Hello,

We build machine-tending cells and need a two-axis linear module: one level axis and one vertical axis. It picks parts up near the floor, carries them along and loads a machine. The first goes to a customer's turning shop. After that we expect about 60 a year.

The payload is 20 kg, gripper included. We need at least 2.2 m of level travel and 1.5 m of vertical travel, both at 40 m/min or better, and a repeatability of 0.2 mm at the gripper. It runs two shifts, about one cycle a minute, indoors between 10 and 35 °C.

The module goes on two columns that already stand 2,680 mm apart, centre to centre. Their heads are 260 mm wide and take M12 bolts in two rows 230 mm apart, three a row at 95 mm pitch. Above the heads we have 2.8 m of free height. The site's hoist lifts 250 kg, and the module should go up in one piece.

Our gripper has a 120 mm square base with four M8 bolts on a 100 mm square. It needs 24 V, three signals and 6 bar air. Our cabinet gives 230 V single-phase, with 1.5 kW for the motors. We want to unplug everything at one place on the module.

If the power fails, the load must stay up. If the control fails, neither axis may run off its end. The cell has an interlocked fence, so you needn't guard the module itself.

We can pay about US$ 9,000 each. I understand you have the usual machine builder's shop, with turning, sheet metal, welding, milling and paint, and suppliers for castings, mouldings, forgings, extrusions, gears, grinding and plating.

Regards

# The design

**What hangs where**

The columns settle the beam. At 2,680 mm between centres, with feet about as long as the column heads, it comes to 2,940 mm. The feet have slots 34 mm long for the M12 bolts, so small errors in the column spacing don't matter.

The ram could run between two beams, which would balance it. But a guide cage round an 80 mm ram is about 170 mm wide, and 260 mm heads would leave 45 mm for each beam. So I use one beam and hang the ram 202 mm beside its centre line. A telescopic ram would save height, but it needs a second set of guides. With 2.8 m free, one moving ram will do.

The ram's length adds up from its foot: 51 mm of buffer bar and buffer, 19 mm of gap, 1,690 mm of stroke, 318 mm of carriage plate and cage, then 28 mm of gap and 25 mm of buffer. That is 2,131 mm. The stroke beyond 1.5 m takes up differences in column height. Along the beam, stops, buffers, gaps and the 352 mm carriage leave 2,430 mm.

**Driving both axes with one kit**

A ball screw loses on length. A 25 mm screw, 22 mm at the root, fixed at one end and supported at the other, whirls at about 570 rpm over 2.7 m, and at 25 mm lead it would have to turn 1,600 rpm for 40 m/min. A 50 mm screw with 50 mm lead would keep up, but that is about 40 kg of steel to buy and to spin. A belt suits the level axis, but on the vertical one a broken belt drops the load past any motor brake. Rack and pinion suits both, and at this price I want one drive kit bought twice.

The pinion has 23 teeth at 6.667 mm pitch, so 153.3 mm a turn. A 3,000 rpm servo through 10:1 gives 766 mm/s. The pitch radius is 24.4 mm. At 92% efficiency, each N m at the motor gives 377 N, so a 2.4 N m motor gives 904 N rated and 2,714 N peak.

- **Vertical:** I estimate the ram at 35.5 kg, of which the profile is 13 kg, rails 9.2 kg and racks 8.5 kg. With payload that is 55.5 kg, or 544 N. Lifting at 3 m/s² takes 55.5 × 12.8 = 711 N, inside the rating.
- **Level:** about 91 kg moves, and 3 m/s² takes 273 N. The motor is larger than it needs to be; that is the price of the common kit.

Peak torque at the pinion is 2,714 × 0.0244 = 66 N m, against 100 N m for the reducer. The tooth force of about 2.9 kN sits some 53 mm outside the front output bearing, and the two bearings are 19 mm apart, centre to centre. The front one sees 2.9 × 72/19 = 11 kN, nearly 12 kN with the helix's end thrust, against 44 kN static.

The vertical motor has a 4 N m spring brake. The load reaches it as 544 × 0.0244/10 = 1.3 N m.

**A light ram, and how it swings**

The same ram section in steel would weigh about 25 kg more. Lifting 80 kg at 3 m/s² takes over 1,000 N, so every lift would draw on the motor's peak, and the buffers would have to stop about 45% more mass. So the ram is a 6063-T6 extrusion, 80 × 80 mm, with a solid rib under the rack and T-slots for rail strips and flags. One die serves some 130 m a year.

Fully down, the tool face is 1,837 mm below the lower guide blocks. Counting only the 5 mm walls, I = 1.41 × 10⁶ mm⁴ and the tip stiffness is 43 N/mm, with the 200 mm between the blocks bending too. Accelerating 20 kg at 3 m/s² bends it by 60/43 = 1.4 mm, and the 30 kg of ram below the blocks adds about 0.8 mm, so the control must let it settle before it loads a chuck.

A sudden stop from full speed swings the tip with about 0.766 × √(43,000 × 27) = 825 N, if 7 kg of the ram swings with the payload. The lower pair of blocks then takes 825 × 2,037/200 = 8.4 kN, or about 4.2 kN each, against 17.8 kN. This is an estimate still to be tested.

**A beam that doesn't twist**

The off-centre ram wants a closed section, so I take steel box 203.2 × 82.55 × 6.35 mm. With 900 N at mid-span it sags 0.35 mm over the 2,428 mm between the feet. The 110 N m of twist turns it by 0.08 mrad, which is 0.14 mm at the lowered tool.

Size 20 rails stand 140 mm apart on top. The rail nearer the ram carries 544 × 272/140 = 1.06 kN from ram and payload, over two blocks.

Welding bends the tube. So bars, end caps and feet go on first, and then the seats for both rails and the rack are milled in one set-up. That leaves 4.35 mm of wall, too little for a good M5 or M6 thread; tapped bars inside the tube take the screws.

**The cage and the mesh**

A cast cage would need patterns and would still have to be machined. At 60 a year I make it from four milled 6061 plates, screwed edge to face on an 18 mm carriage plate, with two gussets beside the drive. The fitter squares the cage and tightens it, then reams twelve dowel holes through both plates. The five plates are therefore a matched set. Ground shims under the four ram blocks set the ram plumb. A sudden stop can push an outer block sideways with about 4.2 kN, which is all that its own four screws can grip. So M12 set screws through the front and rear plates are then turned up against both sides of the outer blocks.

Each reducer sits on a plate that slides 2 mm either way. A jack screw pushes the pinion into mesh.

The level racks are steel on steel and have two dowels a length. On the aluminium ram, two dowels 1,000 mm apart would work against each other by 11.5 × 10⁻⁶ × 1,000 × 20 = 0.23 mm over 20 K. There each length has one dowel, beside the joint.

**Running past the end**

Inductive switches trip 3 mm past each stroke, and the drive needs up to 16 mm more. Buffers wait 19 to 28 mm out. At the top of the ram's stroke that leaves nothing spare, though gravity helps there.

If the control fails at full speed on the level axis and the motor coasts, the buffers must take about 35 J: ½ × 91 × 0.766² = 27 J from the moving mass and, by estimate, 8 J from the motor's rotor and the gears. At half their 30 mm height that is 2 × 35/0.015 = 4.7 kN. Their capacity, about 37 J, rests on an assumed stiffness and is to be tested. A motor still pushing at its peak would add up to 2,714 × 0.015 = 41 J, which is too much for them. The ram's buffers have the same weakness. Buffers and stops on both axes must be sized for that push as well, which will take some of the spare travel.

**Nine lines, one plate**

A plate near mid-beam has seven M12 sockets, no two coded alike, and an air union. Nine lines go through the beam's chain, each in its own compartment. The gripper's cable and air tube go on through a second chain behind the ram and down inside the ram. The chains bend at 50 mm, just under 6 diameters of the 8.5 mm motor cables, so all cables must be rated for 5.

**Building and servicing it**

The beam gets its rails and racks, then its blocks. The cage is built on the bench and screwed to the blocks, and the drives follow. The finished ram is lowered through the cage and stays on the hoist until the brake can hold it. Flange, stops, motors, chains and cables come last. With the vertical motor off, its brake is gone too and the ram would fall. So an M12 set screw in the cage's rear plate locks it. The ram has holes for the screw at two heights, with the tool face 706 or 6 mm below the column heads. Turned in until it is flush with its nut, the screw reaches 11 mm into the ram. Ram and payload bend it with 544 × 0.0105 = 5.7 N m, or about 60 MPa. If someone forgets it and the motor pushes down at its peak, that becomes about 365 MPa, which a hardened set screw stands.

Before anyone removes the vertical motor, or works on or under the ram, the screw must be in or the ram must rest on its drop buffers. If the motor can't bring the ram to a hole, a hoist must.

**Check against the brief**

- Payload 20 kg: met by drives and guides on the figures above.
- Level travel 2.2 m: met, 2.43 m, for a gripper and part that reach no more than 68 mm toward the beam; like the flange itself, they then pass the far foot with 4 mm to spare. Wider ones must stay between the columns, and keep 2.2 m only if they measure at most about 220 mm along the beam, or less if the larger buffers cut far into the near end.
- Vertical travel 1.5 m: met, 1.69 m.
- Picking up near the floor: not shown. The tool face comes down to 940 + 706 = 1,646 mm below the column heads. The buyer has to give the columns' height, and the ram's length may have to follow from it.
- Speed 40 m/min: met, 46 m/min on both axes.
- Repeatability 0.2 mm: to be tested, after settling, and not met across 10 to 35 °C without a correction. From pinion to lowered tool face is 1,966 mm, and even steel grows there by 11.5 × 10⁻⁶ × 1,966 × 25 = 0.57 mm. The control must allow for temperature; how is still to be worked out.
- Two-shift duty, 10 to 35 °C: to be tested. The racks run open and need regular cleaning and grease.
- Free height 2.8 m: met. The chain's arch peaks at (2,204 − 152 + 463 + 2,308)/2 + 66 = about 2.48 m above the heads.
- One lift under 250 kg: not met yet. By estimate it weighs 190 to 200 kg, but there are no lifting eyes, so it hangs in slings round the beam, with the carriage clamped because the level axis has no brake. With ram and cage off to one side, it can roll over in them. It needs lifting points above its centre of mass, which has to be worked out.
- Column and gripper bolts: met. The feet have three M12 slots a row at 95 mm pitch, in rows 230 mm apart, and sit 2,684 mm apart, which the slots take up. The flange has four M8 threads on a 100 mm square.
- Gripper supply: met, if the gripper's base has an opening over the flange's socket and takes its air through the face, with an O-ring round the port. The buyer has to confirm this, and the size of gripper and part for the level travel.
- One place to unplug: met for all plugs and the air. The cabinet's earth lead is bolted to a stud about 95 mm beside the plate.
- 230 V and 1.5 kW: not shown yet, even with torque limits set in the drives, braking excepted. Both axes speeding up together at 3 m/s² need about (711 + 273) × 0.766/0.92 = 820 W at the motors' shafts. Both motors at their full 750 W would draw more than 1.5 kW, and so may short peaks. So the drives hold the vertical motor to 2.4 N m and the level one to 1.2 N m. At 3,000 rpm that is 3.6 × 314 = 1,130 W at the shafts, or about 1.4 kW from the mains at an assumed 80%. Below 1,130/1,500 = 75% it is too much, so the efficiency must come from the makers' data, and the level motor's limit must drop if that is lower.
- Load held without power: met by the brake, 4 against 1.3 N m.
- No running off the end: not met yet; to be tested with coasting motors. The buffers of both axes are too small for a motor that still pushes at its peak.
- Sideways grip of the ram blocks' screws in a sudden stop: no margin. The set screws on both sides of the outer pair take what the grip doesn't, and pass it to the cage's joints; to be tested.
- US$ 9,000: not costed; parts and shop hours must be priced at 60 a year before release. The common drive kit, standard guides and untooled plates serve it.

**Buffers that give way and a beam that can roll**

The model that follows has neither the larger buffers and stops nor the lifting points yet. Both hold up its release.

design.py (build123d, millimetres) builds the pieces and their assembly, and ends with product, the parts list, where each made piece names the folder of its shop programs. Its other words: bodies: what moves as one, the first standing still; joins: how the copies of a body hold; joints: a tree, each at 0 in the pose drawn; loops: pins that close a linkage; couples: gears, screws, belts and cables; cables: drawn only; order: each copy with the way it comes from, and how far; show: about six seconds of the product at work; stands: false if it is held, hung or bolted down; mounted: what a wall, door or bench holds; carries: the load of its use; yearly: how many are made in a year; spec: the ratings, loads, sizes and flows of such a product; drives: what moves each axis; tools: tool points with their payload; tolerances: datums, sizes and fits that matter, by piece. Part 1 of 3:

FILE: design.py
"""Two-axis rack linear module: a steel beam along y (axis X) and a ram along z (axis Z)."""
from functools import cache
from math import acos, asin, ceil, cos, degrees, floor, pi, radians, sin, sqrt, tan

from build123d import *


# ---------------------------------------------------------------- screws
PITCH = {3: 0.5, 4: 0.7, 5: 0.8, 6: 1, 8: 1.25, 12: 1.75}
CORE = {3: 2.5, 4: 3.3, 5: 4.2, 6: 5, 8: 6.8, 12: 10.2}
CLEAR = {3: 3.4, 4: 4.5, 5: 5.5, 6: 6.6, 8: 9}
COUNTERBORE = {5: 9.5, 6: 11, 8: 14}
CAP_HEAD = {4: 7, 5: 8.5, 6: 10, 8: 13}  # ISO 4762
CAP_KEY = {4: 3, 5: 4, 6: 5, 8: 6}
BUTTON_HEAD = {4: 7.6, 5: 9.5, 8: 14}  # ISO 7380
SUNK_HEAD = {3: 6.8, 5: 11.2, 8: 18}  # ISO 10642
LOW_KEY = {3: 2, 4: 2.5, 5: 3, 8: 5}
SINK = {5: 5.5, 6: 6.5, 8: 8.5}
WASHER_T = 1.6

# ---------------------------------------------------------------- size 20 profile rails and blocks
RAIL_W, RAIL_H, RAIL_WAIST, RAIL_PITCH = 20, 17.5, 14.6, 60
RAIL_HOLE, RAIL_SINK, RAIL_END = 6, 8.5, 25
GUIDE_H, BLOCK_GAP, BLOCK_W, BLOCK_L, BLOCK_CAP = 30, 4.6, 44, 50.5, 13.5
BLOCK_ACROSS, BLOCK_ALONG, BLOCK_THREAD = 32, 36, 6
WIPER_SCREW_Z, WIPER_SCREW_L, NIPPLE_Z, NIPPLE_THREAD = 21, 18, 23, 5

# ---------------------------------------------------------------- helical racks and pinions
MODULE, RACK_PITCH, PRESSURE = 2, 20 / 3, radians(20)  # the standard helical rack, 19.53 degrees
HELIX = acos(pi * MODULE / RACK_PITCH)
RACK_W, RACK_BACK, RACK_HOLE, RACK_SINK = 24, 22, 14, 9  # back and holes count from the pitch line
RACK_SCREW_PITCH, RACK_DOWEL_END = 125, 20
DOWEL_D, DOWEL_SEAT, DOWEL_PILOT, DOWEL_L, DOWEL_GRIP = 6, 5.98, 5.7, 24, 12
PINION_TEETH, PINION_LIFT, PINION_L, PINION_HUB = 23, 4, 44, 40
PINION_RECESS_D, PINION_RECESS, END_WASHER_D, END_WASHER_T = 31, 7.5, 30, 6.35
PINION_R = PINION_TEETH * RACK_PITCH / (2 * pi)
BACKLASH = 0.08  # the jack screws close it to 0.02 at the tightest place

# ---------------------------------------------------------------- beam
BEAM_L, BEAM_W, BEAM_H, BEAM_R = 2940, 203.2, 82.55, 12.7
BEAM_WALL, CAP_T = 6.35, 4.76
SEAT_Z, SEAT_DEPTH, SEAT_SPARE = 799, 2, 2
BACKING_T, BACKING_END, BACKING_W, STOP_BACKING_W = 9.525, 8, 15.875, 25.4  # tapped bars inside the tube
BEAM_TOP = SEAT_Z + SEAT_DEPTH
FOOT_W, FOOT_L, FOOT_T, FOOT_R = 260, 256, 12.7, 10
FOOT_ROWS, FOOT_PITCH, FOOT_SLOT_W, FOOT_SLOT_L = 230, 95, 14, 34  # slots for M12
GAUGE, X_RAIL_START = 140, 5
X_RAIL_L = BEAM_L - 2 * X_RAIL_START
X_RACK_LINE, X_RACK_L = 22, 1380
STOP_W, STOP_T, STOP_H, STOP_SCREWS = 60, 20, 42, 40
STOP_X, STOP_Y, STOP_BUFFER_Z = -14, 15, 29
X_BUFFER = (25, 30, 6, 10)  # diameter, height, thread, stud length
TRACK_L, TRACK_W, TRACK_T, TRACK_Y, TRACK_Z = 220, 10, 4.76, 117, 774
TRACK_SCREWS, TRACK_PITCH, TRACK_HOLES = 206, 20, 9
X_FLAG_L, X_FLAG_T, X_FLAG_Y = 40, 6.35, 187  # set along the track to suit the stroke

# ---------------------------------------------------------------- ram
RAM_X, RAM_Y, RAM_W, RAM_L, RAM_R = -202, 1082, 80, 2131, 2
RAM_WALL, RAM_INNER_R, RIB_W, RIB_DEPTH = 5, 1, 13, 20
RAM_SEAT = RAM_W / 2 - SEAT_DEPTH
SLOT_W, SLOT_LIP, CHAMBER_W, SLOT_DEPTH, SLOT_WALL = 8.2, 3.5, 13.5, 12, 3
CORE_X, CORE_Y, CORE_BOSS, CORE_THREAD = 17, 32.5, 15, 24
RIB_Y = 29
STRIP_W, STRIP_T = 12.7, 6.35
FLANGE_W, FLANGE_D, FLANGE_T = 136, 120, 9  # it passes the far foot with 4 to spare
TOOL_SQUARE, TOOL_DOWELS = 100, ((58, 0), (-58, 20))  # four M8, and two dowels that let a tool on one way only
SERVICE_BORE, TOOL_SOCKET_X, TOOL_SOCKET_HOLE, TOOL_RECESS_D, TOOL_RECESS = 24, -8, 16.5, 24, 5
AIR_PORT_X, AIR_PORT_D, AIR_PORT_PITCH, AIR_THREAD, AIR_FITTING_H = 20, 9.73, 0.907, 6, 19  # G1/8
RAM_TOP = FLANGE_T + RAM_L
BAR_H, BAR_T, BAR_SCREWS, BAR_SCREW_Z, BAR_BUFFERS, BAR_BUFFER_OUT = 31, 18, 60, 11, 48, 10
FOOT_BUFFER, TOP_BUFFER = (16, 20, 4, 8), (10, 12, 4, 8)
DROP_BUFFER, DROP_BUFFERS_X = (20, 25, 6, 10), (-30, 0, 30)  # behind the ram, over the cage's rear plate
Z_RAIL_START, Z_RAIL_L = 46, 2090
Z_RACK_L = 1040
TOP_LEFT, TOP_RIGHT, TOP_FRONT, TOP_BACK, TOP_T = -83, 88, -42, 68, 12
TOP_BUFFERS_X, TOP_BUFFERS_Y = (-78, 81), (-35, 59)
UPRIGHT_W, UPRIGHT_H, UPRIGHT_SCREWS, UPRIGHT_SCREW_Z, UPRIGHT_CHAIN_Z = 62, 78, 27, 18, 70
CLEAT_D, CLEAT_H, CLEAT_SCREWS = 18, 27, 46
Z_FLAG_W, Z_FLAG_L, Z_FLAG_X, Z_FLAG_SCREWS = 44, 50, -12, 26

# ---------------------------------------------------------------- carriage and cage
PLATE_T, THICK_T, CORNER_R = 12, 18, 7
REAR_T, SHIM_T = 20, 4.5
DECK_Z = SEAT_Z + GUIDE_H
DECK_TOP = DECK_Z + THICK_T
DECK_W, DECK_FRONT, DECK_BACK, WING_FRONT, WING_X, DECK_CHAMFER = 208, 803, 1155, 988, -290, 4
X_BLOCKS_Y, DECK_SINK = (843, 1105), 7
RAM_ROOM, MESH_ROOM, PINION_ROOM = 3, 5, 64
CAGE_H, CAGE_BACK = 300, 68  # the cage's sizes count from the ram's centre line and the deck
CAGE_LEFT, CAGE_RIGHT = -RAM_SEAT - GUIDE_H - SHIM_T, RAM_SEAT + GUIDE_H
CAGE_FRONT = CAGE_LEFT - PLATE_T
CAGE_SEAMS = (CAGE_FRONT + PLATE_T / 2, CAGE_BACK - PLATE_T / 2)
WINDOW_W, WINDOW_H, Z_BLOCKS = 78, 136, (50, 250)
OUTER_SCREWS = (21, 107, 193, 279)
SPINE_SCREWS, GUSSET_SCREWS = (238, 279), (43, 113, 193)
SPINE_TAPS = (24, 84, 144, 204)
CROSS_FEET, SIDE_FEET, GUSSET_FEET = (-35, 35), (-42, 23), (18, 185)  # screws from under the deck
CROSS_DOWELS, SIDE_DOWELS, SEAM_DOWEL_Z = (-50, 50), (-62, 45), 258  # two under each wall and one in each seam
SIDE_STOP_X, SIDE_STOPS_Z, FRONT_SIDE_L, REAR_SIDE_L = -58, (50, 240), 60, 45  # M12 set screws against both sides of the outer ram blocks
LOCK_X, LOCK_Z, LOCK_L, LOCK_HOLE, LOCK_AT = -25, 234, 45, 13, (0, 700)  # an M12 set screw, drawn backed out, locks the ram with Z at these places
GUSSET_L, GUSSET_H, GUSSET_TOP, GUSSET_TOE, GUSSET_RIM, GUSSET_R = 212, 212, 54, 38, 30, 11
STRIKER_W, STRIKER_D, STRIKER_H, STRIKER_SCREWS = 50, 20, 14, 26  # under the deck's ends

# ---------------------------------------------------------------- strokes and limit sensors
# A sensor trips OVERRUN past each end of a stroke, and the drive stops in 16 more: short of the buffers, which are met
# 23 and 25 past the ends of X, 28 below Z and 19 above it. At half their height they take a crash from full speed unbraked:
# 35 J of 37 on X, 46 J of 59 with the ram going down, 14 J of 20 going up.
X_RANGE, Z_RANGE, OVERRUN = (-725, 1705), (-940, 750), 3
SWITCH_L, SWITCH_W, SWITCH_T, SWITCH_SPOT, SENSE_GAP = 40, 10, 6, 15, 2
SWITCHES_Y = (X_FLAG_Y + X_FLAG_L / 2 - X_RANGE[0] + OVERRUN, BEAM_L - X_FLAG_Y - X_FLAG_L / 2 - X_RANGE[1] - OVERRUN)
HANGER_L, HANGER_FOOT, HANGER_H, HANGER_HOLE, HANGER_SCREWS, HANGER_SHIFT = 110, 36, 62, 26, 80, 1.5  # slots set the sensing gap
SENSORS_APART, SENSOR_Z, SENSOR_L = 44, 30, 40
Z_FLAG_HEIGHTS = [DECK_TOP + SENSOR_Z - end - way * (OVERRUN + Z_FLAG_L / 2) for end, way in ((Z_RANGE[1], 1), (Z_RANGE[0], -1))]
BOX_L, BOX_W, BOX_T, BOX_Z, BOX_SCREWS, BOX_PITCH, BOX_NECK = 92, 24, 15, 60, 80, 16, 8
SENSOR_PLUG_L, SENSOR_PLUG_THREAD = 28, 6.5

# ---------------------------------------------------------------- drives
X_DRIVE_X, X_DRIVE_Y = X_RACK_LINE - PINION_R, 885
Z_DRIVE_Y, Z_DRIVE_Z = RIB_Y - RACK_HOLE - PINION_R, 179
MOUNT_W, MOUNT_L, MOUNT_ACROSS, MOUNT_ALONG, MOUNT_SHIFT = 116, 152, 70, 132, 2
MOUNT_Z = GUIDE_H + THICK_T  # a drive's heights count from its rack's seat
REDUCER_Z = MOUNT_Z + PLATE_T
ADJUSTER_W, ADJUSTER_L, ADJUSTER_SCREWS, ADJUSTER_GAP, JACK_L = 14, 44, 26, 3, 25
REDUCER_W, REDUCER_FLANGE, HOUSING_L, NECK_TOP, REDUCER_L, ADAPTER_W = 90, 10, 62, 98, 118, 120
SPIGOT_D, SPIGOT_L, REDUCER_CIRCLE, SHAFT_D, SHAFT_L, SHOULDER = 80, 10, 100, 22, 48, 12  # size 90 reducer output
KEY_W, KEY_L, KEY_SEAT, KEY_Z = 6, 28, 3.5, -30  # DIN 6885
GEAR_MODULE, SUN_TEETH, PLANET_TEETH, GEAR_SHIFT = 0.7, 12, 48, 0.35
RING_TEETH = SUN_TEETH + 2 * PLANET_TEETH
RATIO = 1 + RING_TEETH / SUN_TEETH
ORBIT = GEAR_MODULE * (SUN_TEETH + PLANET_TEETH) / 2
PLANET_Z, PLANET_W, PLANET_PIN, PLANET_BORE, PLANET_ANGLES = 42, 14, 10, 14, (0, 120, 240)
OUTPUT_BEARING, OUTPUT_BEARINGS_Z = (30, 55, 17), (-1, 18)  # taper rollers 32006 back to back, 44 kN static each
INPUT_BEARING, INPUT_BEARING_Z = (25, 47, 12), 66  # 6005
SEAL = (30, 55, 7)
CLAMP_X, CLAMP_Z, CLAMP_SEAT, CLAMP_SLIT = -16, 90, 6, 1.5
COLLAR_D, COLLAR_ROOM, ACCESS_D = 44, 50, 12
MOTOR_W, MOTOR_FLANGE, MOTOR_L, BRAKE_L, ENCODER_L = 80, 8, 72, 32, 20  # both servo motors
MOTOR_SPIGOT, MOTOR_CIRCLE, MOTOR_SHAFT, MOTOR_SHAFT_L = 70, 90, 19, 35  # 80 frame servo face
STATOR_D, ROTOR_D, STATOR_Z, STATOR_L = 68, 40, 18, 40
FRONT_BEARING, REAR_BEARING, REAR_BEARING_Z = (20, 42, 12), (12, 28, 8), 64  # 6004 and 6001
PLUG_L, PLUG_W, PLUG_H, POWER_PLUG_Z = 26, 15, 13, 56
RUN = 0.04  # play of running fits, off the shaft

# ---------------------------------------------------------------- cable chains, tray and connectors
LINK_PITCH, LINK_H, LINK_W, LINK_INSIDE, LINK_BEND, LINK_PLAY = 38, 33, 66, 50, 45, 0.3
X_LINKS, LINKS_LYING, Z_LINKS, CROWN_LINKS = 40, 24, 58, 4
LANES, DIVIDERS, DIVIDER_T, DIVIDER_L = (-20, -9.5, 0, 9.5, 20), (-14.25, -4.75, 4.75, 14.25), 1.5, 8  # five lanes in two layers
POWER_D, LINE_D, LEAD_D = 8.5, 6, 3  # motor cables, all other lines in the chains, sensors' leads
PIVOT_D, PIVOT_HEAD, PIVOT_HEAD_T = 9, 15, 1.5
FITTING_L, FITTING_FLOOR, FITTING_SCREWS, FITTING_SCREW_Y = 56, 4, 30, 42
COMB_T, COMB_ROOT, COMB_END, TIE_Y, TIE_W, TIE_T = 3, 50, 68, 61, 3.6, 1  # a tooth and a tie for each lane at both ends
SHEET_T, PANEL_T, BRACKET_T = 1.9, 3.04, 4.76
TRAY_Z, TRAY_W, TRAY_START, TRAY_L, TRAY_WALL, TRAY_LIP = 750, 106, 270, 1520, 38, 20
TRAY_SCREW_Z, TRAY_SCREWS = 778, range(300, 1771, 210)
CHAIN_X, CHAIN_Y, CHAIN_Z, CHAIN_END_Z = 168, 1470, TRAY_Z + LINK_H / 2, 909
BRACKET_FRONT, SHELF_FRONT, BRACKET_BACK, SHELF_W, BRACKET_SCREWS = 910, 1070, 1115, 98, (925, 1005, 1105)
SHELF_Z = CHAIN_END_Z - LINK_H / 2
SPACER_H, SPACER_T, SPACER_Z = 28, 9.53, 280  # holds the Z chain clear of the top plate
PANEL_Y, PANEL_W, PANEL_H, PANEL_FOOT, PANEL_HOLE, PANEL_SCREWS = 1720, 98, 70, 36, 25, 56
SOCKET_HOLE, SOCKET_PITCH, SOCKET_ROWS, SOCKET_TAIL, SOCKET_NECK = 16.2, 25, (25, 53), 15, 8  # M12 sockets, M16 in the panel
BEAM_EARTH, DECK_EARTH = 1610, 84  # M5 earth screws
STUD_Y, STUD_Z, STUD_L, STUD_NUT = 1815, 745, 25, 5.2  # M6, for the cabinet's earth lead
LUG_W, LUG_T, LUG_L, LUG_HOLE, LUG_TUBE, LUG_BORE, LUG_BARREL = 8.5, 1.7, 20, 5.3, 4.8, 3.1, 7
EARTH_WASHER, SPRING_WASHER, CLIP_WASHER = (5.3, 10, 1), (5.6, 9.2, 1.2), (4.3, 9, 0.8)  # ISO 7089 and DIN 127
CLIP_W, CLIP_T, CLIP_LEGS, CLIP_REACH = 10, 1.2, 2.6, 8
LEADS_CLIP_AT, TRUNK_CLIP_AT, TOOL_CLIPS_AT = (-114, 1075), (140, 26), ((226, 112, 48), (56, 200, 0))  # place and slope

UP, DOWN, LEFT, RIGHT, NEAR, FAR = (0, 0, 1), (0, 0, -1), (-1, 0, 0), (1, 0, 0), (0, -1, 0), (0, 1, 0)
ON, UNDER = (Align.CENTER, Align.CENTER, Align.MIN), (Align.CENTER, Align.CENTER, Align.MAX)


# ================================================================ patterns and features
def pair(apart, middle=0):
    return (middle - apart / 2, middle + apart / 2)


def grid(across, along, z=0, x=0, y=0):
    return [(u, v, z) for u in pair(across, x) for v in pair(along, y)]


def bolt_circle(d, z=0):
    return grid(d / sqrt(2), d / sqrt(2), z)


def row(length, pitch, end):
    """Places at an even pitch, centred on a length, no nearer its ends than end."""
    steps = int((length - 2 * end) // pitch)
    return [(length - steps * pitch) / 2 + k * pitch for k in range(steps + 1)]


def seats(points, way=UP):
    """Places on a face that looks along way."""
    return [Plane(origin=p, z_dir=way).location for p in points]


def sunk(places, depth):
    return [p * Pos(0, 0, -depth) for p in places]


def drill(places, d, depth):
    with Locations(*places):
        Cylinder(d / 2, depth, align=UNDER, mode=Mode.SUBTRACT)


def tap_blind(places, m, depth):
    drill(places, m, depth)
    drill(places, CORE[m], depth + 3 * PITCH[m])


def ream_blind(places):
    drill(places, DOWEL_SEAT, DOWEL_GRIP + 2)


def counterbore(places, m, through, sink=None):
    drill(places, CLEAR[m], through)
    drill(places, COUNTERBORE[m], sink or SINK[m])


def countersink(places, m, through):
    drill(places, CLEAR[m], through)
    with Locations(*places):
        Cone(CLEAR[m] / 2, SUNK_HEAD[m] / 2, (SUNK_HEAD[m] - CLEAR[m]) / 2, align=UNDER, mode=Mode.SUBTRACT)


def disc(d, z0, z1, mode=Mode.ADD):
    with Locations((0, 0, z0)):
        Cylinder(d / 2, z1 - z0, align=ON, mode=mode)


def bore(d, z0, z1):
    disc(d, z0, z1, Mode.SUBTRACT)


def rims(part, d, z):
    """The round edges of that diameter at that height."""
    return [e for e in part.edges().filter_by(GeomType.CIRCLE) if abs(2 * e.radius - d) < 0.01 and abs(e.arc_center.Z - z) < 0.01]


def gear_outline(teeth, pitch_r, root_r, tip_r, thickness, pressure=PRESSURE, turn=0):
    """Involute teeth, each flank an arc; one tooth points along x, then turned by turn teeth."""
    base_r = pitch_r * cos(pressure)
    start_r = max(base_r, root_r)

    def flank(k, side, r):
        roll = acos(base_r / max(r, base_r))
        half = thickness / (2 * pitch_r) + tan(pressure) - pressure - tan(roll) + roll
        angle = 2 * pi * (k + turn) / teeth + side * half
        return (r * cos(angle), r * sin(angle))

    edges = []
    for k in range(teeth):
        for side in (-1, 1):
            edges.append(Edge.make_three_point_arc(*(flank(k, side, r) for r in (start_r, (start_r + tip_r) / 2, tip_r))))
            if root_r < start_r:
                edges.append(Edge.make_line(flank(k, side, root_r), flank(k, side, start_r)))
        edges.append(Edge.make_line(flank(k, -1, tip_r), flank(k, 1, tip_r)))
        edges.append(Edge.make_line(flank(k, 1, root_r), flank(k + 1, -1, root_r)))
    return Face(Wire(edges))


def angle_section(t, foot, leg):
    """A sheet bent once, inside radius t: the foot along x, the leg along z."""
    with BuildSketch(Plane.XZ) as section:
        Polygon((0, 0), (foot, 0), (foot, t), (t, t), (t, leg), (0, leg), align=None)
        fillet(section.vertices().sort_by_distance((t, t, 0))[0], t)
        fillet(section.vertices().sort_by_distance((0, 0, 0))[0], 2 * t)
    return section.sketch


# ================================================================ where things lie
RAM = Pos(RAM_X, RAM_Y, 0)
CAGE = Pos(RAM_X, RAM_Y, DECK_TOP)
ACROSS, ALONG = Plane.XZ.location, Plane.YZ.location
FRONT_PLATE = CAGE * Pos(0, CAGE_FRONT + PLATE_T, 0) * ACROSS
REAR_PLATE = CAGE * Pos(0, CAGE_BACK, 0) * ACROSS
OUTER_PLATE = CAGE * Pos(CAGE_LEFT - PLATE_T, 0, 0) * ALONG
SPINE_PLATE = CAGE * Pos(CAGE_RIGHT, 0, 0) * ALONG
GUSSETS = [plate * Pos(CAGE_RIGHT + THICK_T, 0, 0) for plate in (FRONT_PLATE, REAR_PLATE)]
BEAM_ENDS = ((0, 1), (BEAM_L, -1))  # each end, and the way inward from it
X_RAILS = [Pos(x, X_RAIL_START, SEAT_Z) for x in pair(GAUGE)]
RAM_FACES = [RAM * Rot(0, 0, turn) * Pos(0, -RAM_SEAT, 0) * ACROSS for turn in (0, -90)]
Z_RAILS = [face * Pos(0, Z_RAIL_START, 0) for face in RAM_FACES]
X_BLOCK_PLACES = [Pos(x, y, SEAT_Z) for y in reversed(X_BLOCKS_Y) for x in pair(GAUGE)]
Z_BLOCK_PLACES = [face * Pos(0, DECK_TOP + z, 0) for z in Z_BLOCKS for face in RAM_FACES]
X_RACKS = [Pos(X_RACK_LINE, X_RAIL_START + k * X_RACK_L, SEAT_Z) for k in range(2)]
Z_RACKS = [RAM * Pos(RAM_SEAT, RIB_Y - RACK_HOLE, Z_RAIL_START + k * Z_RACK_L) * ALONG for k in range(2)]
DRIVES = [Pos(X_DRIVE_X, X_DRIVE_Y, SEAT_Z), CAGE * Pos(RAM_SEAT, Z_DRIVE_Y, Z_DRIVE_Z) * ALONG]
REDUCERS = [drive * Pos(0, 0, REDUCER_Z) for drive in DRIVES]
INPUTS = [r * Rot(0, 0, turn) for r, turn in zip(REDUCERS, (0, 180))]  # the clamp is reached from the near end on X, from above on Z
PLANETS = [r * Rot(0, 0, a) * Pos(ORBIT, 0, PLANET_Z) for r in REDUCERS for a in PLANET_ANGLES]
MOTORS = [r * Pos(0, 0, REDUCER_L) * Rot(0, 0, turn) for r, turn in zip(REDUCERS, (90, 0))]
BRAKE = MOTORS[1] * Pos(0, 0, MOTOR_L)
ENCODERS = [MOTORS[0] * Pos(0, 0, MOTOR_L), BRAKE * Pos(0, 0, BRAKE_L)]
POWER_PLUGS = [m * Pos(MOTOR_W / 2, 0, POWER_PLUG_Z) for m in MOTORS]
ENCODER_PLUGS = [e * Pos(MOTOR_W / 2, 0, ENCODER_L / 2) for e in ENCODERS]
BRAKE_PLUG = BRAKE * Pos(MOTOR_W / 2, 0, BRAKE_L / 2)
ADJUSTER = DRIVES[0] * Pos(-MOUNT_W / 2 - ADJUSTER_GAP - ADJUSTER_W / 2, 0, MOUNT_Z)
JACK_TIPS = [d * seats([(-MOUNT_W / 2, 0, MOUNT_Z + PLATE_T / 2)], LEFT)[0] for d in DRIVES]
JACK_NUT_GAPS = (ADJUSTER_GAP + ADJUSTER_W, Z_DRIVE_Y - MOUNT_W / 2 - CAGE_FRONT)
STOPS = [Pos(STOP_X, end + way * STOP_Y, BEAM_TOP) * Rot(0, 0, 90 - 90 * way) for end, way in BEAM_ENDS]
TRACKS = [Plane((-BEAM_W / 2, end + way * TRACK_Y, TRACK_Z), (0, way, 0), LEFT).location for end, way in BEAM_ENDS]
X_FLAGS = [t * Pos(X_FLAG_Y - TRACK_Y, 0, TRACK_T) for t in TRACKS]
SWITCH_X = -BEAM_W / 2 - TRACK_T - X_FLAG_T - SENSE_GAP - SWITCH_T
SWITCHES = [Plane((SWITCH_X, y, TRACK_Z + SWITCH_SPOT), UP, RIGHT).location for y in SWITCHES_Y]
HANGER = Pos(SWITCH_X - PANEL_T, sum(SWITCHES_Y) / 2, DECK_Z) * Rot(180, 0, 0)
STRIKERS = [Pos(STOP_X, y, DECK_Z) * Rot(180, 0, 0) for y in (DECK_FRONT + STRIKER_D / 2, DECK_BACK - STRIKER_D / 2)]
TOP_PLATE = RAM * Pos(0, 0, RAM_TOP)
UPRIGHT = TOP_PLATE * Pos(0, TOP_FRONT + PLATE_T, TOP_T) * ACROSS
CLEAT = TOP_PLATE * Pos(0, TOP_FRONT + PLATE_T + CLEAT_D / 2, TOP_T)
BAR = RAM_FACES[0] * Pos(0, FLANGE_T, SEAT_DEPTH)
Z_FLAGS = [RAM * Plane((0, RAM_W / 2, z), way, FAR).location for z, way in zip(Z_FLAG_HEIGHTS, (RIGHT, LEFT))]
SENSORS = [CAGE * p for p in seats([(x, RAM_W / 2 + SHEET_T + SENSE_GAP, SENSOR_Z) for x in pair(SENSORS_APART)], FAR)]
BOX, SPACER = (CAGE * Plane((0, CAGE_BACK, z), RIGHT, FAR).location for z in (BOX_Z, SPACER_Z))
FRONT_STOPS, REAR_STOPS = ([CAGE * p for p in seats([(SIDE_STOP_X, y, z) for z in SIDE_STOPS_Z], way)] for y, way in ((CAGE_FRONT, NEAR), (CAGE_BACK, FAR)))
RAM_LOCK = CAGE * seats([(LOCK_X, CAGE_BACK, LOCK_Z)], FAR)[0]
RAM_LOCK_HOLES = sunk([Pos(0, 0, -at) * RAM_LOCK for at in LOCK_AT], CAGE_BACK - RAM_W / 2)
TRAY = Pos(BEAM_W / 2, TRAY_START, TRAY_Z - SHEET_T)
BRACKET = Pos(DECK_W / 2, BRACKET_BACK, SHELF_Z) * Rot(180, 0, 0)
PANEL = Pos((BEAM_W + TRAY_W) / 2, PANEL_Y, TRAY_Z) * Rot(0, 0, 90)
BEAM = Pos(0, 0, BEAM_TOP - BEAM_H / 2)
FEET = sunk([Pos(0, end + way * FOOT_L / 2, BEAM_TOP - BEAM_H - FOOT_T / 2) * Rot(90 - 90 * way, 0, 0) for end, way in BEAM_ENDS], FOOT_T / 2)
RACK_BACKING, *RAIL_BACKINGS = (Pos(x, 0, BEAM_TOP - BEAM_WALL) for x in (X_RACK_LINE + RACK_HOLE, *pair(GAUGE)))
DECK = Pos(0, RAM_Y, DECK_Z)
EARTH_POINTS = [Plane((BEAM_W / 2 + SHEET_T, BEAM_EARTH, TRAY_SCREW_Z), NEAR, RIGHT).location, Plane((DECK_EARTH, DECK_BACK, DECK_Z + THICK_T / 2), RIGHT, FAR).location]
STUD = Plane((BEAM_W / 2, STUD_Y, STUD_Z), FAR, RIGHT).location
LEADS_CLIP = Plane((*LEADS_CLIP_AT, DECK_Z), LEFT, DOWN).location
TRUNK_CLIP, *TOOL_CLIPS = (CAGE * Plane((x, CAGE_BACK, z), DOWN, FAR).location * Rot(0, 0, slope) for x, z, slope in ((*TRUNK_CLIP_AT, 0), *TOOL_CLIPS_AT))
CLIP_TAPS = [clip * Pos(d / 2 + CLIP_REACH, 0, 0) for clips, d in (((LEADS_CLIP, TRUNK_CLIP), LINE_D), (TOOL_CLIPS, 2 * LINE_D)) for clip in clips]


def within(frame, places):
    """Places of the product, as the piece at frame has them."""
    return [frame.inverse() * p for p in places]


def placed(frames, places):
    return [frame * p for frame in frames for p in places]


def rail_holes(length):
    return seats([(0, y, RAIL_H) for y in row(length, RAIL_PITCH, RAIL_END)])


def rack_holes(length):
    return seats([(RACK_HOLE, y, RACK_W) for y in row(length, RACK_SCREW_PITCH, 2 * RACK_DOWEL_END)])


def rack_dowel_holes(length):
    return seats([(RACK_HOLE, y, RACK_W) for y in (RACK_DOWEL_END, length - RACK_DOWEL_END)])


def bottom_edge(spots, t):
    return seats([(u, 0, t / 2) for u in spots], NEAR)


# Hole patterns that two pieces share, on the face where the screw goes in.
BLOCK_HOLES = seats(grid(BLOCK_ACROSS, BLOCK_ALONG, GUIDE_H))
BLOCK_ENDS = [Rot(0, 0, 0), Rot(0, 0, 180)]
WIPER_HOLES = seats([(x, BLOCK_L / 2 + BLOCK_CAP, WIPER_SCREW_Z) for x in pair(BLOCK_ACROSS)], FAR)
WIPER_TAPS = placed(BLOCK_ENDS, sunk(WIPER_HOLES, BLOCK_CAP))
NIPPLE_HOLE = seats([(0, BLOCK_L / 2 + BLOCK_CAP, NIPPLE_Z)], FAR)
CLAMP_ACCESS = seats([(CLAMP_X, -REDUCER_W / 2, CLAMP_Z)], NEAR)
CLAMP_HOLE = seats([(CLAMP_X, -CLAMP_SEAT, CLAMP_Z)], NEAR)
CLAMP_TAP = sunk(CLAMP_HOLE, CLAMP_SEAT + CLAMP_SLIT / 2)
STOP_HOLES = seats([(x, 0, STOP_H) for x in pair(STOP_SCREWS)])
STOP_BUFFER_HOLE = seats([(0, STOP_T / 2, STOP_BUFFER_Z)], FAR)
TRACK_END_HOLES = seats([(x, 0, TRACK_T) for x in pair(TRACK_SCREWS)])
SWITCH_HOLES, X_FLAG_HOLES = (seats([(x, 0, t) for x in pair(TRACK_PITCH)]) for t in (SWITCH_T, X_FLAG_T))
TRAY_HOLES = seats([(BEAM_W / 2 + SHEET_T, y, TRAY_SCREW_Z) for y in TRAY_SCREWS], RIGHT)
OUTER_HOLES = seats([(y, z, 0) for y in CAGE_SEAMS for z in OUTER_SCREWS], DOWN)
SPINE_HOLES = seats([(y, z, THICK_T) for y in CAGE_SEAMS for z in SPINE_SCREWS])
GUSSET_HOLES = seats([(y, z, 0) for y in CAGE_SEAMS for z in GUSSET_SCREWS], DOWN)
DECK_HOLES = sunk(placed([FRONT_PLATE, REAR_PLATE], bottom_edge(CROSS_FEET, PLATE_T)) + placed([OUTER_PLATE], bottom_edge(SIDE_FEET, PLATE_T))
                  + placed([SPINE_PLATE], bottom_edge(SIDE_FEET, THICK_T)) + placed(GUSSETS, bottom_edge(GUSSET_FEET, PLATE_T)), -THICK_T)
# The cage's dowel holes are drilled and reamed through both plates at once, from pilots in the deck and the side plates
DECK_DOWELS = (placed([FRONT_PLATE, REAR_PLATE], bottom_edge(CROSS_DOWELS, PLATE_T)) + placed([OUTER_PLATE], bottom_edge(SIDE_DOWELS, PLATE_T))
               + placed([SPINE_PLATE], bottom_edge(SIDE_DOWELS, THICK_T)))
SEAM_DOWELS = [CAGE * p for x, way in ((CAGE_LEFT, LEFT), (CAGE_RIGHT, RIGHT)) for p in seats([(x, y, SEAM_DOWEL_Z) for y in CAGE_SEAMS], way)]
# Each Z rack has one dowel, beside the joint: the shoulder lines it up, and the aluminium ram may grow under its far end
Z_RACK_DOWELS = [rack * hole for rack, hole in zip(Z_RACKS, reversed(rack_dowel_holes(Z_RACK_L)))]
STRIKER_HOLES = seats([(x, 0, STRIKER_H) for x in pair(STRIKER_SCREWS)])
MOUNT_SLOTS = seats(grid(MOUNT_ACROSS, MOUNT_ALONG, MOUNT_Z))
ADJUSTER_HOLES = seats([(0, y, PLATE_T) for y in pair(ADJUSTER_SCREWS)])
BAR_HOLES = seats([(x, BAR_SCREW_Z, BAR_T) for x in pair(BAR_SCREWS)])
BAR_BUFFER_HOLES = seats([(x, BAR_H, BAR_BUFFER_OUT) for x in pair(BAR_BUFFERS)], FAR)
TOP_HOLES, FLANGE_HOLES = seats(grid(2 * CORE_X, 2 * CORE_Y, TOP_T)), seats(grid(2 * CORE_X, 2 * CORE_Y), DOWN)
TOP_BUFFER_HOLES = seats([(x, y, 0) for x in TOP_BUFFERS_X for y in TOP_BUFFERS_Y], DOWN)
DROP_BUFFER_HOLES = seats([(x, CAGE_BACK - REAR_T / 2, 0) for x in DROP_BUFFERS_X], DOWN)
TOOL_SOCKET, AIR_PORT = seats([(TOOL_SOCKET_X, 0, TOOL_RECESS)], DOWN), seats([(AIR_PORT_X, 0, FLANGE_T)])
UPRIGHT_HOLES = seats([(x, UPRIGHT_SCREW_Z, PLATE_T) for x in pair(UPRIGHT_SCREWS)])
CLEAT_HOLES = seats([(x, 0, CLEAT_H) for x in pair(CLEAT_SCREWS)])
Z_FLAG_HOLES = seats([(0, y, SHEET_T) for y in pair(Z_FLAG_SCREWS)])
HANGER_HOLES = seats([(HANGER_HOLE, y, PANEL_T) for y in pair(HANGER_SCREWS)])
BOX_HOLES, BOX_PORTS = seats([(x, 0, BOX_T) for x in pair(BOX_SCREWS)]), seats([((k - 1.5) * BOX_PITCH, 0, BOX_T) for k in range(4)])
BRACKET_HOLES = seats([(DECK_W / 2 + BRACKET_T, y, DECK_Z + THICK_T / 2) for y in BRACKET_SCREWS], RIGHT)
FITTING_HOLES = seats([(x, FITTING_SCREW_Y, FITTING_FLOOR - LINK_H / 2) for x in pair(FITTING_SCREWS)])
PANEL_HOLES = seats([(PANEL_HOLE, y, PANEL_T) for y in pair(PANEL_SCREWS)])
SOCKET_HOLES = seats([(PANEL_T, (1.5 - k) * SOCKET_PITCH, z) for z in SOCKET_ROWS for k in range(4)], RIGHT)
SOCKETS = sunk(placed([PANEL], SOCKET_HOLES), PANEL_T)


# ================================================================ the lie of the cable chains
def zero_of(rising, low, high):
    for _ in range(40):
        middle = (low + high) / 2
        low, high = (middle, high) if rising(middle) < 0 else (low, middle)
    return middle


class Chain:
    """It runs from the origin of its frame along -y, bends toward +z, and comes back to an end that lies span higher."""

    def __init__(self, frame, links, span, lying=None, reach=None):
        self.frame, self.links, self.span = frame, links, span
        self.lying = lying or self.lying_for(reach)
        turns = self.turns(self.lying)
        pivots = [frame * Pos(p) for p in self.pivots(turns)]
        self.places, self.end = [p * Rot(180 - turn, 0, 0) for p, turn in zip(pivots, turns)], pivots[-1]

    @staticmethod
    def pivots(turns):
        pivots = [(0, 0, 0)]
        for turn in turns:
            _, y, z = pivots[-1]
            pivots.append((0, y - LINK_PITCH * cos(radians(turn)), z + LINK_PITCH * sin(radians(turn))))
        return pivots

    def turns(self, lying):
        """How far each link has turned when so many lie straight; the moving run climbs to its end."""
        def turns(climb):
            return [min(LINK_BEND * max(k + 1 - lying, 0), 180 - climb * min(1, (self.links - k) / CROWN_LINKS)) for k in range(self.links)]
        return turns(zero_of(lambda climb: self.pivots(turns(climb))[-1][2] - self.span, 0, 90))

    def bends(self, lying):
        """How far it is bent at each pin, those of both ends included."""
        turns = self.turns(lying)
        return [b - a for a, b in zip([0] + turns, turns + [180])]

    def reach(self, lying):
        return self.pivots(self.turns(lying))[-1][1]

    def lying_for(self, reach):
        return zero_of(lambda lying: reach - self.reach(lying), 0, self.links - 6)

    def ties(self, *lanes):
        """Places on the combs of both ends; z looks to the outside of the bend."""
        return [end * Pos(LANES[k], TIE_Y, 0) * Rot(flip, 0, 0) for end, flip in ((self.frame, 180), (self.end, 0)) for k in lanes]


X_CHAIN = Chain(Pos(CHAIN_X, CHAIN_Y, CHAIN_Z), X_LINKS, CHAIN_END_Z - CHAIN_Z, lying=LINKS_LYING)
Z_CHAIN_FOOT = SPACER * Pos(0, -FITTING_SCREW_Y, SPACER_T + LINK_H / 2) * Rot(0, 180, 0)
Z_CHAIN_HEAD = (Z_CHAIN_FOOT.inverse() * UPRIGHT * Pos(0, UPRIGHT_CHAIN_Z + FITTING_SCREW_Y, -LINK_H / 2)).position
Z_CHAIN = Chain(Z_CHAIN_FOOT, Z_LINKS, Z_CHAIN_HEAD.Z, reach=Z_CHAIN_HEAD.Y)  # stands behind the ram
FIXED_ENDS, MOVING_ENDS = [X_CHAIN.frame, Z_CHAIN.frame * Rot(0, 180, 0)], [X_CHAIN.end, Z_CHAIN.end * Rot(0, 180, 0)]


# ================================================================ beam
def make_beam_tube():
    with BuildPart() as tube:
        with BuildSketch(Plane.XZ.offset(-CAP_T)):
            RectangleRounded(BEAM_W, BEAM_H, BEAM_R)
            RectangleRounded(BEAM_W - 2 * BEAM_WALL, BEAM_H - 2 * BEAM_WALL, BEAM_R - BEAM_WALL, mode=Mode.SUBTRACT)
        extrude(amount=2 * CAP_T - BEAM_L)
        for x0, x1 in beam_seats():
            with Locations((x0, 0, BEAM_H / 2 - SEAT_DEPTH)):
                Box(x1 - x0, BEAM_L, SEAT_DEPTH, align=Align.MIN, mode=Mode.SUBTRACT)
        drill(within(BEAM, sunk(placed(X_RAILS, rail_holes(X_RAIL_L)), RAIL_H)), CLEAR[5], BEAM_WALL)
        drill(within(BEAM, sunk(placed(X_RACKS, rack_holes(X_RACK_L)), RACK_W)), CLEAR[6], BEAM_WALL)
        drill(within(BEAM, sunk(placed(X_RACKS, rack_dowel_holes(X_RACK_L)), RACK_W)), DOWEL_SEAT, BEAM_WALL)  # drilled and reamed through the set rack
        drill(within(BEAM, sunk(placed(STOPS, STOP_HOLES), STOP_H)), CLEAR[8], BEAM_WALL)
        drill(within(BEAM, sunk(placed(STOPS, STOP_HOLES), STOP_H)), CORE[8], BEAM_H)  # these vent and drain it, and bolt it down for milling
        drill(within(BEAM, sunk(placed(TRACKS, TRACK_END_HOLES), TRACK_T)), 4, BEAM_WALL)
        drill(within(BEAM, sunk(TRAY_HOLES + EARTH_POINTS[:1], SHEET_T)), 5, BEAM_WALL)
        drill(within(BEAM, [STUD]), 6, BEAM_WALL)
    return tube.part


def beam_seats():
    """From and to, across the beam: the reference rail has a shoulder outboard, the rack one behind its back."""
    inner, outer = GAUGE / 2 - RAIL_W / 2 - SEAT_SPARE, GAUGE / 2 + RAIL_W / 2
    return [(-outer, -inner), (X_RACK_LINE - MODULE - SEAT_SPARE, X_RACK_LINE + RACK_BACK), (inner, outer + SEAT_SPARE)]


def make_rack_backing():
    with BuildPart() as bar:
        with Locations((0, BEAM_L / 2, 0)):
            Box(BACKING_W, BEAM_L - 2 * BACKING_END, BACKING_T, align=UNDER)
        drill(seats([(0, p.position.Y, 0) for p in placed(X_RACKS, rack_holes(X_RACK_L))]), 6, BACKING_T)
        drill(seats([(0, p.position.Y, 0) for p in placed(X_RACKS, rack_dowel_holes(X_RACK_L))]), CLEAR[6], BACKING_T)
    return bar.part


def make_rail_backing():  # gives the rail's screws 1.9 diameters of thread
    with BuildPart() as bar:
        with Locations((0, BEAM_L / 2, 0)):
            Box(BACKING_W, BEAM_L - 2 * BACKING_END, BACKING_T, align=UNDER)
        drill(seats([(0, p.position.Y, 0) for p in placed(X_RAILS[:1], rail_holes(X_RAIL_L))]), 5, BACKING_T)
    return bar.part


def make_stop_backing():
    with BuildPart() as bar:
        with Locations((0, BACKING_END - STOP_Y + STOP_BACKING_W / 2, 0)):
            Box(STOP_W, STOP_BACKING_W, BACKING_T, align=UNDER)
        drill(sunk(STOP_HOLES, STOP_H), 8, BACKING_T)
    return bar.part


def make_end_cap():
    """The seats run out through its top, and its lower corners come down square on the foot."""
    with BuildPart() as cap:
        with BuildSketch() as outline:
            Rectangle(BEAM_W, BEAM_H)
            fillet(outline.vertices().group_by(Axis.Y)[-1], BEAM_R)
            for x0, x1 in beam_seats():
                with Locations((x0, BEAM_H / 2 - SEAT_DEPTH)):
                    Rectangle(x1 - x0, SEAT_DEPTH, align=Align.MIN, mode=Mode.SUBTRACT)
        extrude(amount=CAP_T)
    return cap.part


def make_foot():
    with BuildPart() as foot:
        with BuildSketch():
            RectangleRounded(FOOT_W, FOOT_L, FOOT_R)
            with GridLocations(FOOT_ROWS, FOOT_PITCH, 2, 3):
                SlotOverall(FOOT_SLOT_L, FOOT_SLOT_W, rotation=90, mode=Mode.SUBTRACT)
        extrude(amount=FOOT_T)
        drill(seats(grid(FOOT_ROWS, FOOT_PITCH, FOOT_T)), 12, FOOT_T)  # M12 for levelling screws
        drill(within(FEET[0], sunk(placed(STOPS[:1], STOP_HOLES), STOP_H + BEAM_H)), CLEAR[8], FOOT_T)  # under the tube's drains
    return foot.part


def make_stop_block():  # its screws hold the 4.7 kN of an unbraked crash without lifting
    with BuildPart() as block:
        with BuildSketch():
            RectangleRounded(STOP_W, STOP_T, 2)
        extrude(amount=STOP_H)
        counterbore(STOP_HOLES, 8, STOP_H)
        drill(STOP_BUFFER_HOLE, 6, STOP_T)
    return block.part


def make_switch_track():
    with BuildPart() as track:
        with BuildSketch():
            RectangleRounded(TRACK_L, TRACK_W, 2)
            with GridLocations(TRACK_PITCH, 1, TRACK_HOLES, 1):
                Circle(3 / 2, mode=Mode.SUBTRACT)  # M3: the flag is set in steps
        extrude(amount=TRACK_T)
        drill(TRACK_END_HOLES, CLEAR[4], TRACK_T)
    return track.part


def make_x_flag():
    with BuildPart() as flag:
        with BuildSketch():
            RectangleRounded(X_FLAG_L, TRACK_W, 1)
        extrude(amount=X_FLAG_T)
        countersink(X_FLAG_HOLES, 3, X_FLAG_T)
    return flag.part


def make_chain_tray():
    with BuildPart() as tray:
        wall, lip = angle_section(SHEET_T, TRAY_W / 2, TRAY_WALL), angle_section(SHEET_T, TRAY_W / 2, TRAY_LIP)
        extrude(wall, amount=TRAY_L, dir=FAR)
        extrude(lip.mirror(Plane.YZ.offset(TRAY_W / 2)), amount=TRAY_L, dir=FAR)
        drill(within(TRAY, TRAY_HOLES + EARTH_POINTS[:1]), CLEAR[5], SHEET_T)
        drill(within(TRAY, sunk(placed(FIXED_ENDS[:1], FITTING_HOLES), FITTING_FLOOR)), CLEAR[5], SHEET_T)
        drill(within(TRAY, sunk(placed([PANEL], PANEL_HOLES), PANEL_T)), CLEAR[5], SHEET_T)
    return tray.part


def make_connector_plate():
    with BuildPart() as panel:
        extrude(angle_section(PANEL_T, PANEL_FOOT, PANEL_H), amount=PANEL_W / 2, both=True)
        fillet(panel.edges().filter_by(Axis.X).group_by(Axis.Z)[-1], 4)
        drill(PANEL_HOLES, CLEAR[5], PANEL_T)
        drill(SOCKET_HOLES, SOCKET_HOLE, PANEL_T)
    return panel.part


# ================================================================ carriage
def ram_opening():
    """Room for the ram, its rails and its rack, and behind them for lifting it out of mesh."""
    half, rail, rail_top = RAM_W / 2 + RAM_ROOM, RAIL_W / 2 + RAM_ROOM, RAM_SEAT + RAIL_H + RAM_ROOM
    tips, rack_top, back = RIB_Y - RACK_HOLE - MODULE - RAM_ROOM, RAM_SEAT + RACK_W + RAM_ROOM, half + MESH_ROOM
    with BuildSketch() as opening:
        Polygon((-half, -half), (-rail, -half), (-rail, -rail_top), (rail, -rail_top), (rail, -half), (half, -half),
                (half, tips), (rack_top, tips), (rack_top, back), (-half, back), (-half, rail + MESH_ROOM),
                (-rail_top, rail + MESH_ROOM), (-rail_top, -rail), (-half, -rail), align=None)
        fillet(opening.vertices(), CORNER_R)
    return opening.sketch


def make_carriage_plate():
    half, front, wing, back = DECK_W / 2, DECK_FRONT - RAM_Y, WING_FRONT - RAM_Y, DECK_BACK - RAM_Y
    with BuildPart() as deck:
        with BuildSketch() as outline:
            Polygon((-half, front), (half, front), (half, back), (WING_X, back), (WING_X, wing), (-half, wing), align=None)
            chamfer(outline.vertices().sort_by_distance((-half, wing, 0))[1:], DECK_CHAMFER)
            fillet(outline.vertices().sort_by_distance((-half, wing, 0))[0], CORNER_R)
        extrude(amount=THICK_T)
        extrude(Pos(RAM_X, 0) * ram_opening(), amount=THICK_T, mode=Mode.SUBTRACT)
        drill(within(DECK, [DRIVES[0] * Pos(0, 0, MOUNT_Z)]), PINION_ROOM, THICK_T)
        counterbore(within(DECK, sunk(placed(X_BLOCK_PLACES, BLOCK_HOLES), -THICK_T)), 5, THICK_T, DECK_SINK)
        counterbore(within(DECK, DECK_HOLES), 6, THICK_T)
        drill(within(DECK, sunk(DECK_DOWELS, -THICK_T)), DOWEL_SEAT, THICK_T)
        drill(within(DECK, sunk(placed(STRIKERS, STRIKER_HOLES), STRIKER_H)), 8, THICK_T)
        drill(within(DECK, placed(DRIVES[:1], MOUNT_SLOTS)), 6, THICK_T)
        tap_blind(within(DECK, sunk(placed([ADJUSTER], ADJUSTER_HOLES), PLATE_T)), 5, 12)
        tap_blind(within(DECK, sunk(placed([HANGER], HANGER_HOLES), PANEL_T) + CLIP_TAPS[:1]), 4, 10)
        tap_blind(within(DECK, sunk(BRACKET_HOLES, BRACKET_T)), 5, 13)
        tap_blind(within(DECK, EARTH_POINTS[1:]), 5, 11)
    return deck.part


def make_striker():  # with the deck's edge it meets the whole face of the X buffer
    with BuildPart() as striker:
        with BuildSketch():
            RectangleRounded(STRIKER_W, STRIKER_D, 2)
        extrude(amount=STRIKER_H)
        counterbore(STRIKER_HOLES, 8, STRIKER_H)
    return striker.part


def cage_wall(u0, u1):
    """A cage plate's outline with its window."""
    with BuildSketch() as wall:
        with Locations((u0, 0)):
            Rectangle(u1 - u0, CAGE_H, align=Align.MIN)
        with Locations((0, CAGE_H / 2)):
            RectangleRounded(WINDOW_W, WINDOW_H, CORNER_R, mode=Mode.SUBTRACT)
    return wall.sketch


def drill_cross_plate_edges():
    tap_blind(seats([(CAGE_LEFT, z, PLATE_T / 2) for z in OUTER_SCREWS], LEFT), 5, 16)
    tap_blind(seats([(CAGE_RIGHT, z, PLATE_T / 2) for z in SPINE_SCREWS], RIGHT), 5, 16)
    tap_blind(bottom_edge(CROSS_FEET, PLATE_T), 6, 16)
    ream_blind(bottom_edge(CROSS_DOWELS, PLATE_T) + within(FRONT_PLATE, SEAM_DOWELS[::2]))

def z_block_holes(w, way):
    return seats([p for z in Z_BLOCKS for p in grid(BLOCK_ACROSS, BLOCK_ALONG, w, y=z)], way)


def make_cage_front_plate():
    with BuildPart() as plate:
        extrude(cage_wall(CAGE_LEFT, CAGE_RIGHT), amount=PLATE_T)
        counterbore(z_block_holes(PLATE_T, UP), 5, PLATE_T)
        drill(within(FRONT_PLATE, FRONT_STOPS), 12, PLATE_T)  # M12 for the side stops
        drill_cross_plate_edges()
    return plate.part


def make_cage_rear_plate():  # as thick as the drop buffers that land on it
    with BuildPart() as plate:
        extrude(cage_wall(CAGE_LEFT, CAGE_RIGHT), amount=REAR_T)
        drill(seats([(x, SENSOR_Z, REAR_T) for x in pair(SENSORS_APART)]), 8, REAR_T)  # M8 x 1 for the limit sensors
        drill(within(REAR_PLATE, [*REAR_STOPS, RAM_LOCK]), 12, REAR_T)  # M12 for the side stops and the ram's lock
        tap_blind(within(REAR_PLATE, sunk(placed([BOX], BOX_HOLES), BOX_T) + CLIP_TAPS[3:]), 4, 12)
        tap_blind(within(REAR_PLATE, sunk(placed(FIXED_ENDS[1:], FITTING_HOLES), FITTING_FLOOR + SPACER_T)), 5, 13)
        drill_cross_plate_edges()
    return plate.part


def make_cage_outer_plate():
    with BuildPart() as plate:
        extrude(cage_wall(CAGE_FRONT, CAGE_BACK), amount=PLATE_T)
        counterbore(z_block_holes(0, DOWN), 5, PLATE_T)
        counterbore(OUTER_HOLES, 5, PLATE_T)
        tap_blind(bottom_edge(SIDE_FEET, PLATE_T), 6, 16)
        ream_blind(bottom_edge(SIDE_DOWELS, PLATE_T))
        drill(within(OUTER_PLATE, sunk(SEAM_DOWELS[:2], -PLATE_T)), DOWEL_SEAT, PLATE_T)
    return plate.part


def make_cage_drive_plate():
    with BuildPart() as plate:
        with BuildSketch():
            with Locations((CAGE_FRONT, 0)):
                Rectangle(CAGE_BACK - CAGE_FRONT, CAGE_H, align=Align.MIN)
            with Locations((Z_DRIVE_Y, Z_DRIVE_Z)):
                Circle(PINION_ROOM / 2, mode=Mode.SUBTRACT)
        extrude(amount=THICK_T)
        counterbore(SPINE_HOLES, 5, THICK_T)
        counterbore(GUSSET_HOLES, 5, THICK_T)
        drill(within(SPINE_PLATE, placed(DRIVES[1:], MOUNT_SLOTS)), 6, THICK_T)
        tap_blind(bottom_edge(SIDE_FEET, THICK_T), 6, 16)
        ream_blind(bottom_edge(SIDE_DOWELS, THICK_T))
        drill(within(SPINE_PLATE, sunk(SEAM_DOWELS[2:], -THICK_T)), DOWEL_SEAT, THICK_T)
        tap_blind(seats([(CAGE_FRONT, z, 4.5) for z in SPINE_TAPS], LEFT), 4, 8)  # M4, left open
    return plate.part


def make_gusset():  # the pair stands 3 or more clear of the Z reducer's flange, which slides MOUNT_SHIFT each way
    slope = (GUSSET_H - GUSSET_TOE) / (GUSSET_L - GUSSET_TOP)
    rise = GUSSET_H + slope * GUSSET_TOP - GUSSET_RIM * sqrt(1 + slope ** 2)  # where the window's long side would meet the back
    with BuildPart() as gusset:
        with BuildSketch():
            Polygon((0, 0), (GUSSET_L, 0), (GUSSET_L, GUSSET_TOE), (GUSSET_TOP, GUSSET_H), (0, GUSSET_H), align=None)
        extrude(amount=PLATE_T)
        with BuildSketch() as window:
            Polygon((GUSSET_RIM, GUSSET_RIM), ((rise - GUSSET_RIM) / slope, GUSSET_RIM), (GUSSET_RIM, rise - slope * GUSSET_RIM), align=None)
            fillet(window.vertices(), GUSSET_R)
        extrude(amount=PLATE_T, mode=Mode.SUBTRACT)
        tap_blind(seats([(0, z, PLATE_T / 2) for z in GUSSET_SCREWS], LEFT), 5, 16)
        tap_blind(bottom_edge(GUSSET_FEET, PLATE_T), 6, 16)
        drill(seats([(PLATE_T / 2, Z_DRIVE_Z, PLATE_T)]), 5, PLATE_T)  # M5 for the Z mesh's jack screw
        tap_blind(within(GUSSETS[1], CLIP_TAPS[1:3]), 4, 8)
    return gusset.part


def make_reducer_plate():
    with BuildPart() as plate:
        with BuildSketch():
            RectangleRounded(MOUNT_W, MOUNT_L, 3)
            Circle(SPIGOT_D / 2, mode=Mode.SUBTRACT)  # H7
            with GridLocations(MOUNT_ACROSS, MOUNT_ALONG, 2, 2):
                SlotCenterToCenter(2 * MOUNT_SHIFT, CLEAR[6], mode=Mode.SUBTRACT)
        extrude(amount=PLATE_T)
        chamfer(rims(plate, SPIGOT_D, PLATE_T), 0.3)
        drill(seats(bolt_circle(REDUCER_CIRCLE, PLATE_T)), 6, PLATE_T)
    return plate.part


def make_pinion_washer():  # draws the pinion against the shaft's shoulder
    with BuildPart() as washer:
        disc(END_WASHER_D, 0, END_WASHER_T)
        countersink(seats([(0, 0, END_WASHER_T)]), 8, END_WASHER_T)
    return washer.part


def make_mesh_adjuster():
    with BuildPart() as block:
        with BuildSketch():
            RectangleRounded(ADJUSTER_W, ADJUSTER_L, 2)
        extrude(amount=PLATE_T)
        counterbore(ADJUSTER_HOLES, 5, PLATE_T)
        drill(seats([(-ADJUSTER_W / 2, 0, PLATE_T / 2)], LEFT), 5, ADJUSTER_W)
    return block.part


def make_chain_bracket():
    leg, relief = SHELF_Z - DECK_Z, 3 * BRACKET_T
    with BuildPart() as bracket:
        extrude(angle_section(BRACKET_T, SHELF_W, leg), amount=BRACKET_BACK - SHELF_FRONT, dir=FAR)
        with Locations((0, 0, relief)):
            Box(BRACKET_T, BRACKET_BACK - BRACKET_FRONT, leg - relief, align=Align.MIN)
        fillet(bracket.edges().filter_by(Axis.X).group_by(Axis.Y)[-1] + bracket.edges().filter_by(Axis.Z).group_by(Axis.X)[-1], 4)
        drill(within(BRACKET, BRACKET_HOLES), CLEAR[5], BRACKET_T)
        drill(within(BRACKET, sunk(placed(MOVING_ENDS[:1], FITTING_HOLES), FITTING_FLOOR)), CLEAR[5], BRACKET_T)
    return bracket.part


def make_chain_spacer():
    with BuildPart() as spacer:
        with BuildSketch():
            RectangleRounded(LINK_W, SPACER_H, 3)
        extrude(amount=SPACER_T)
        drill(seats([(x, 0, SPACER_T) for x in pair(FITTING_SCREWS)]), CLEAR[5], SPACER_T)
    return spacer.part


def make_switch_hanger():  # holds both X limit sensors under the deck
    with BuildPart() as hanger:
        extrude(angle_section(PANEL_T, HANGER_FOOT, HANGER_H), amount=HANGER_L / 2, both=True)
        fillet(hanger.edges().filter_by(Axis.X).group_by(Axis.Z)[-1], 3)
        with BuildSketch():
            with Locations(*sunk(HANGER_HOLES, PANEL_T)):
                SlotCenterToCenter(2 * HANGER_SHIFT, CLEAR[4])
        extrude(amount=PANEL_T, mode=Mode.SUBTRACT)
        drill(within(HANGER, sunk(placed(SWITCHES, SWITCH_HOLES), SWITCH_T)), 3, PANEL_T)
    return hanger.part


def make_fitting_shim():  # ground to fit: the front pair sets Z square to X, the outer pair sets it plumb across the beam
    with BuildPart() as shim:
        with BuildSketch():
            RectangleRounded(BLOCK_W + 4, BLOCK_L + 1.5, 2)
        extrude(amount=SHIM_T)
        drill(seats(grid(BLOCK_ACROSS, BLOCK_ALONG, SHIM_T)), CLEAR[5], SHIM_T)
    return shim.part
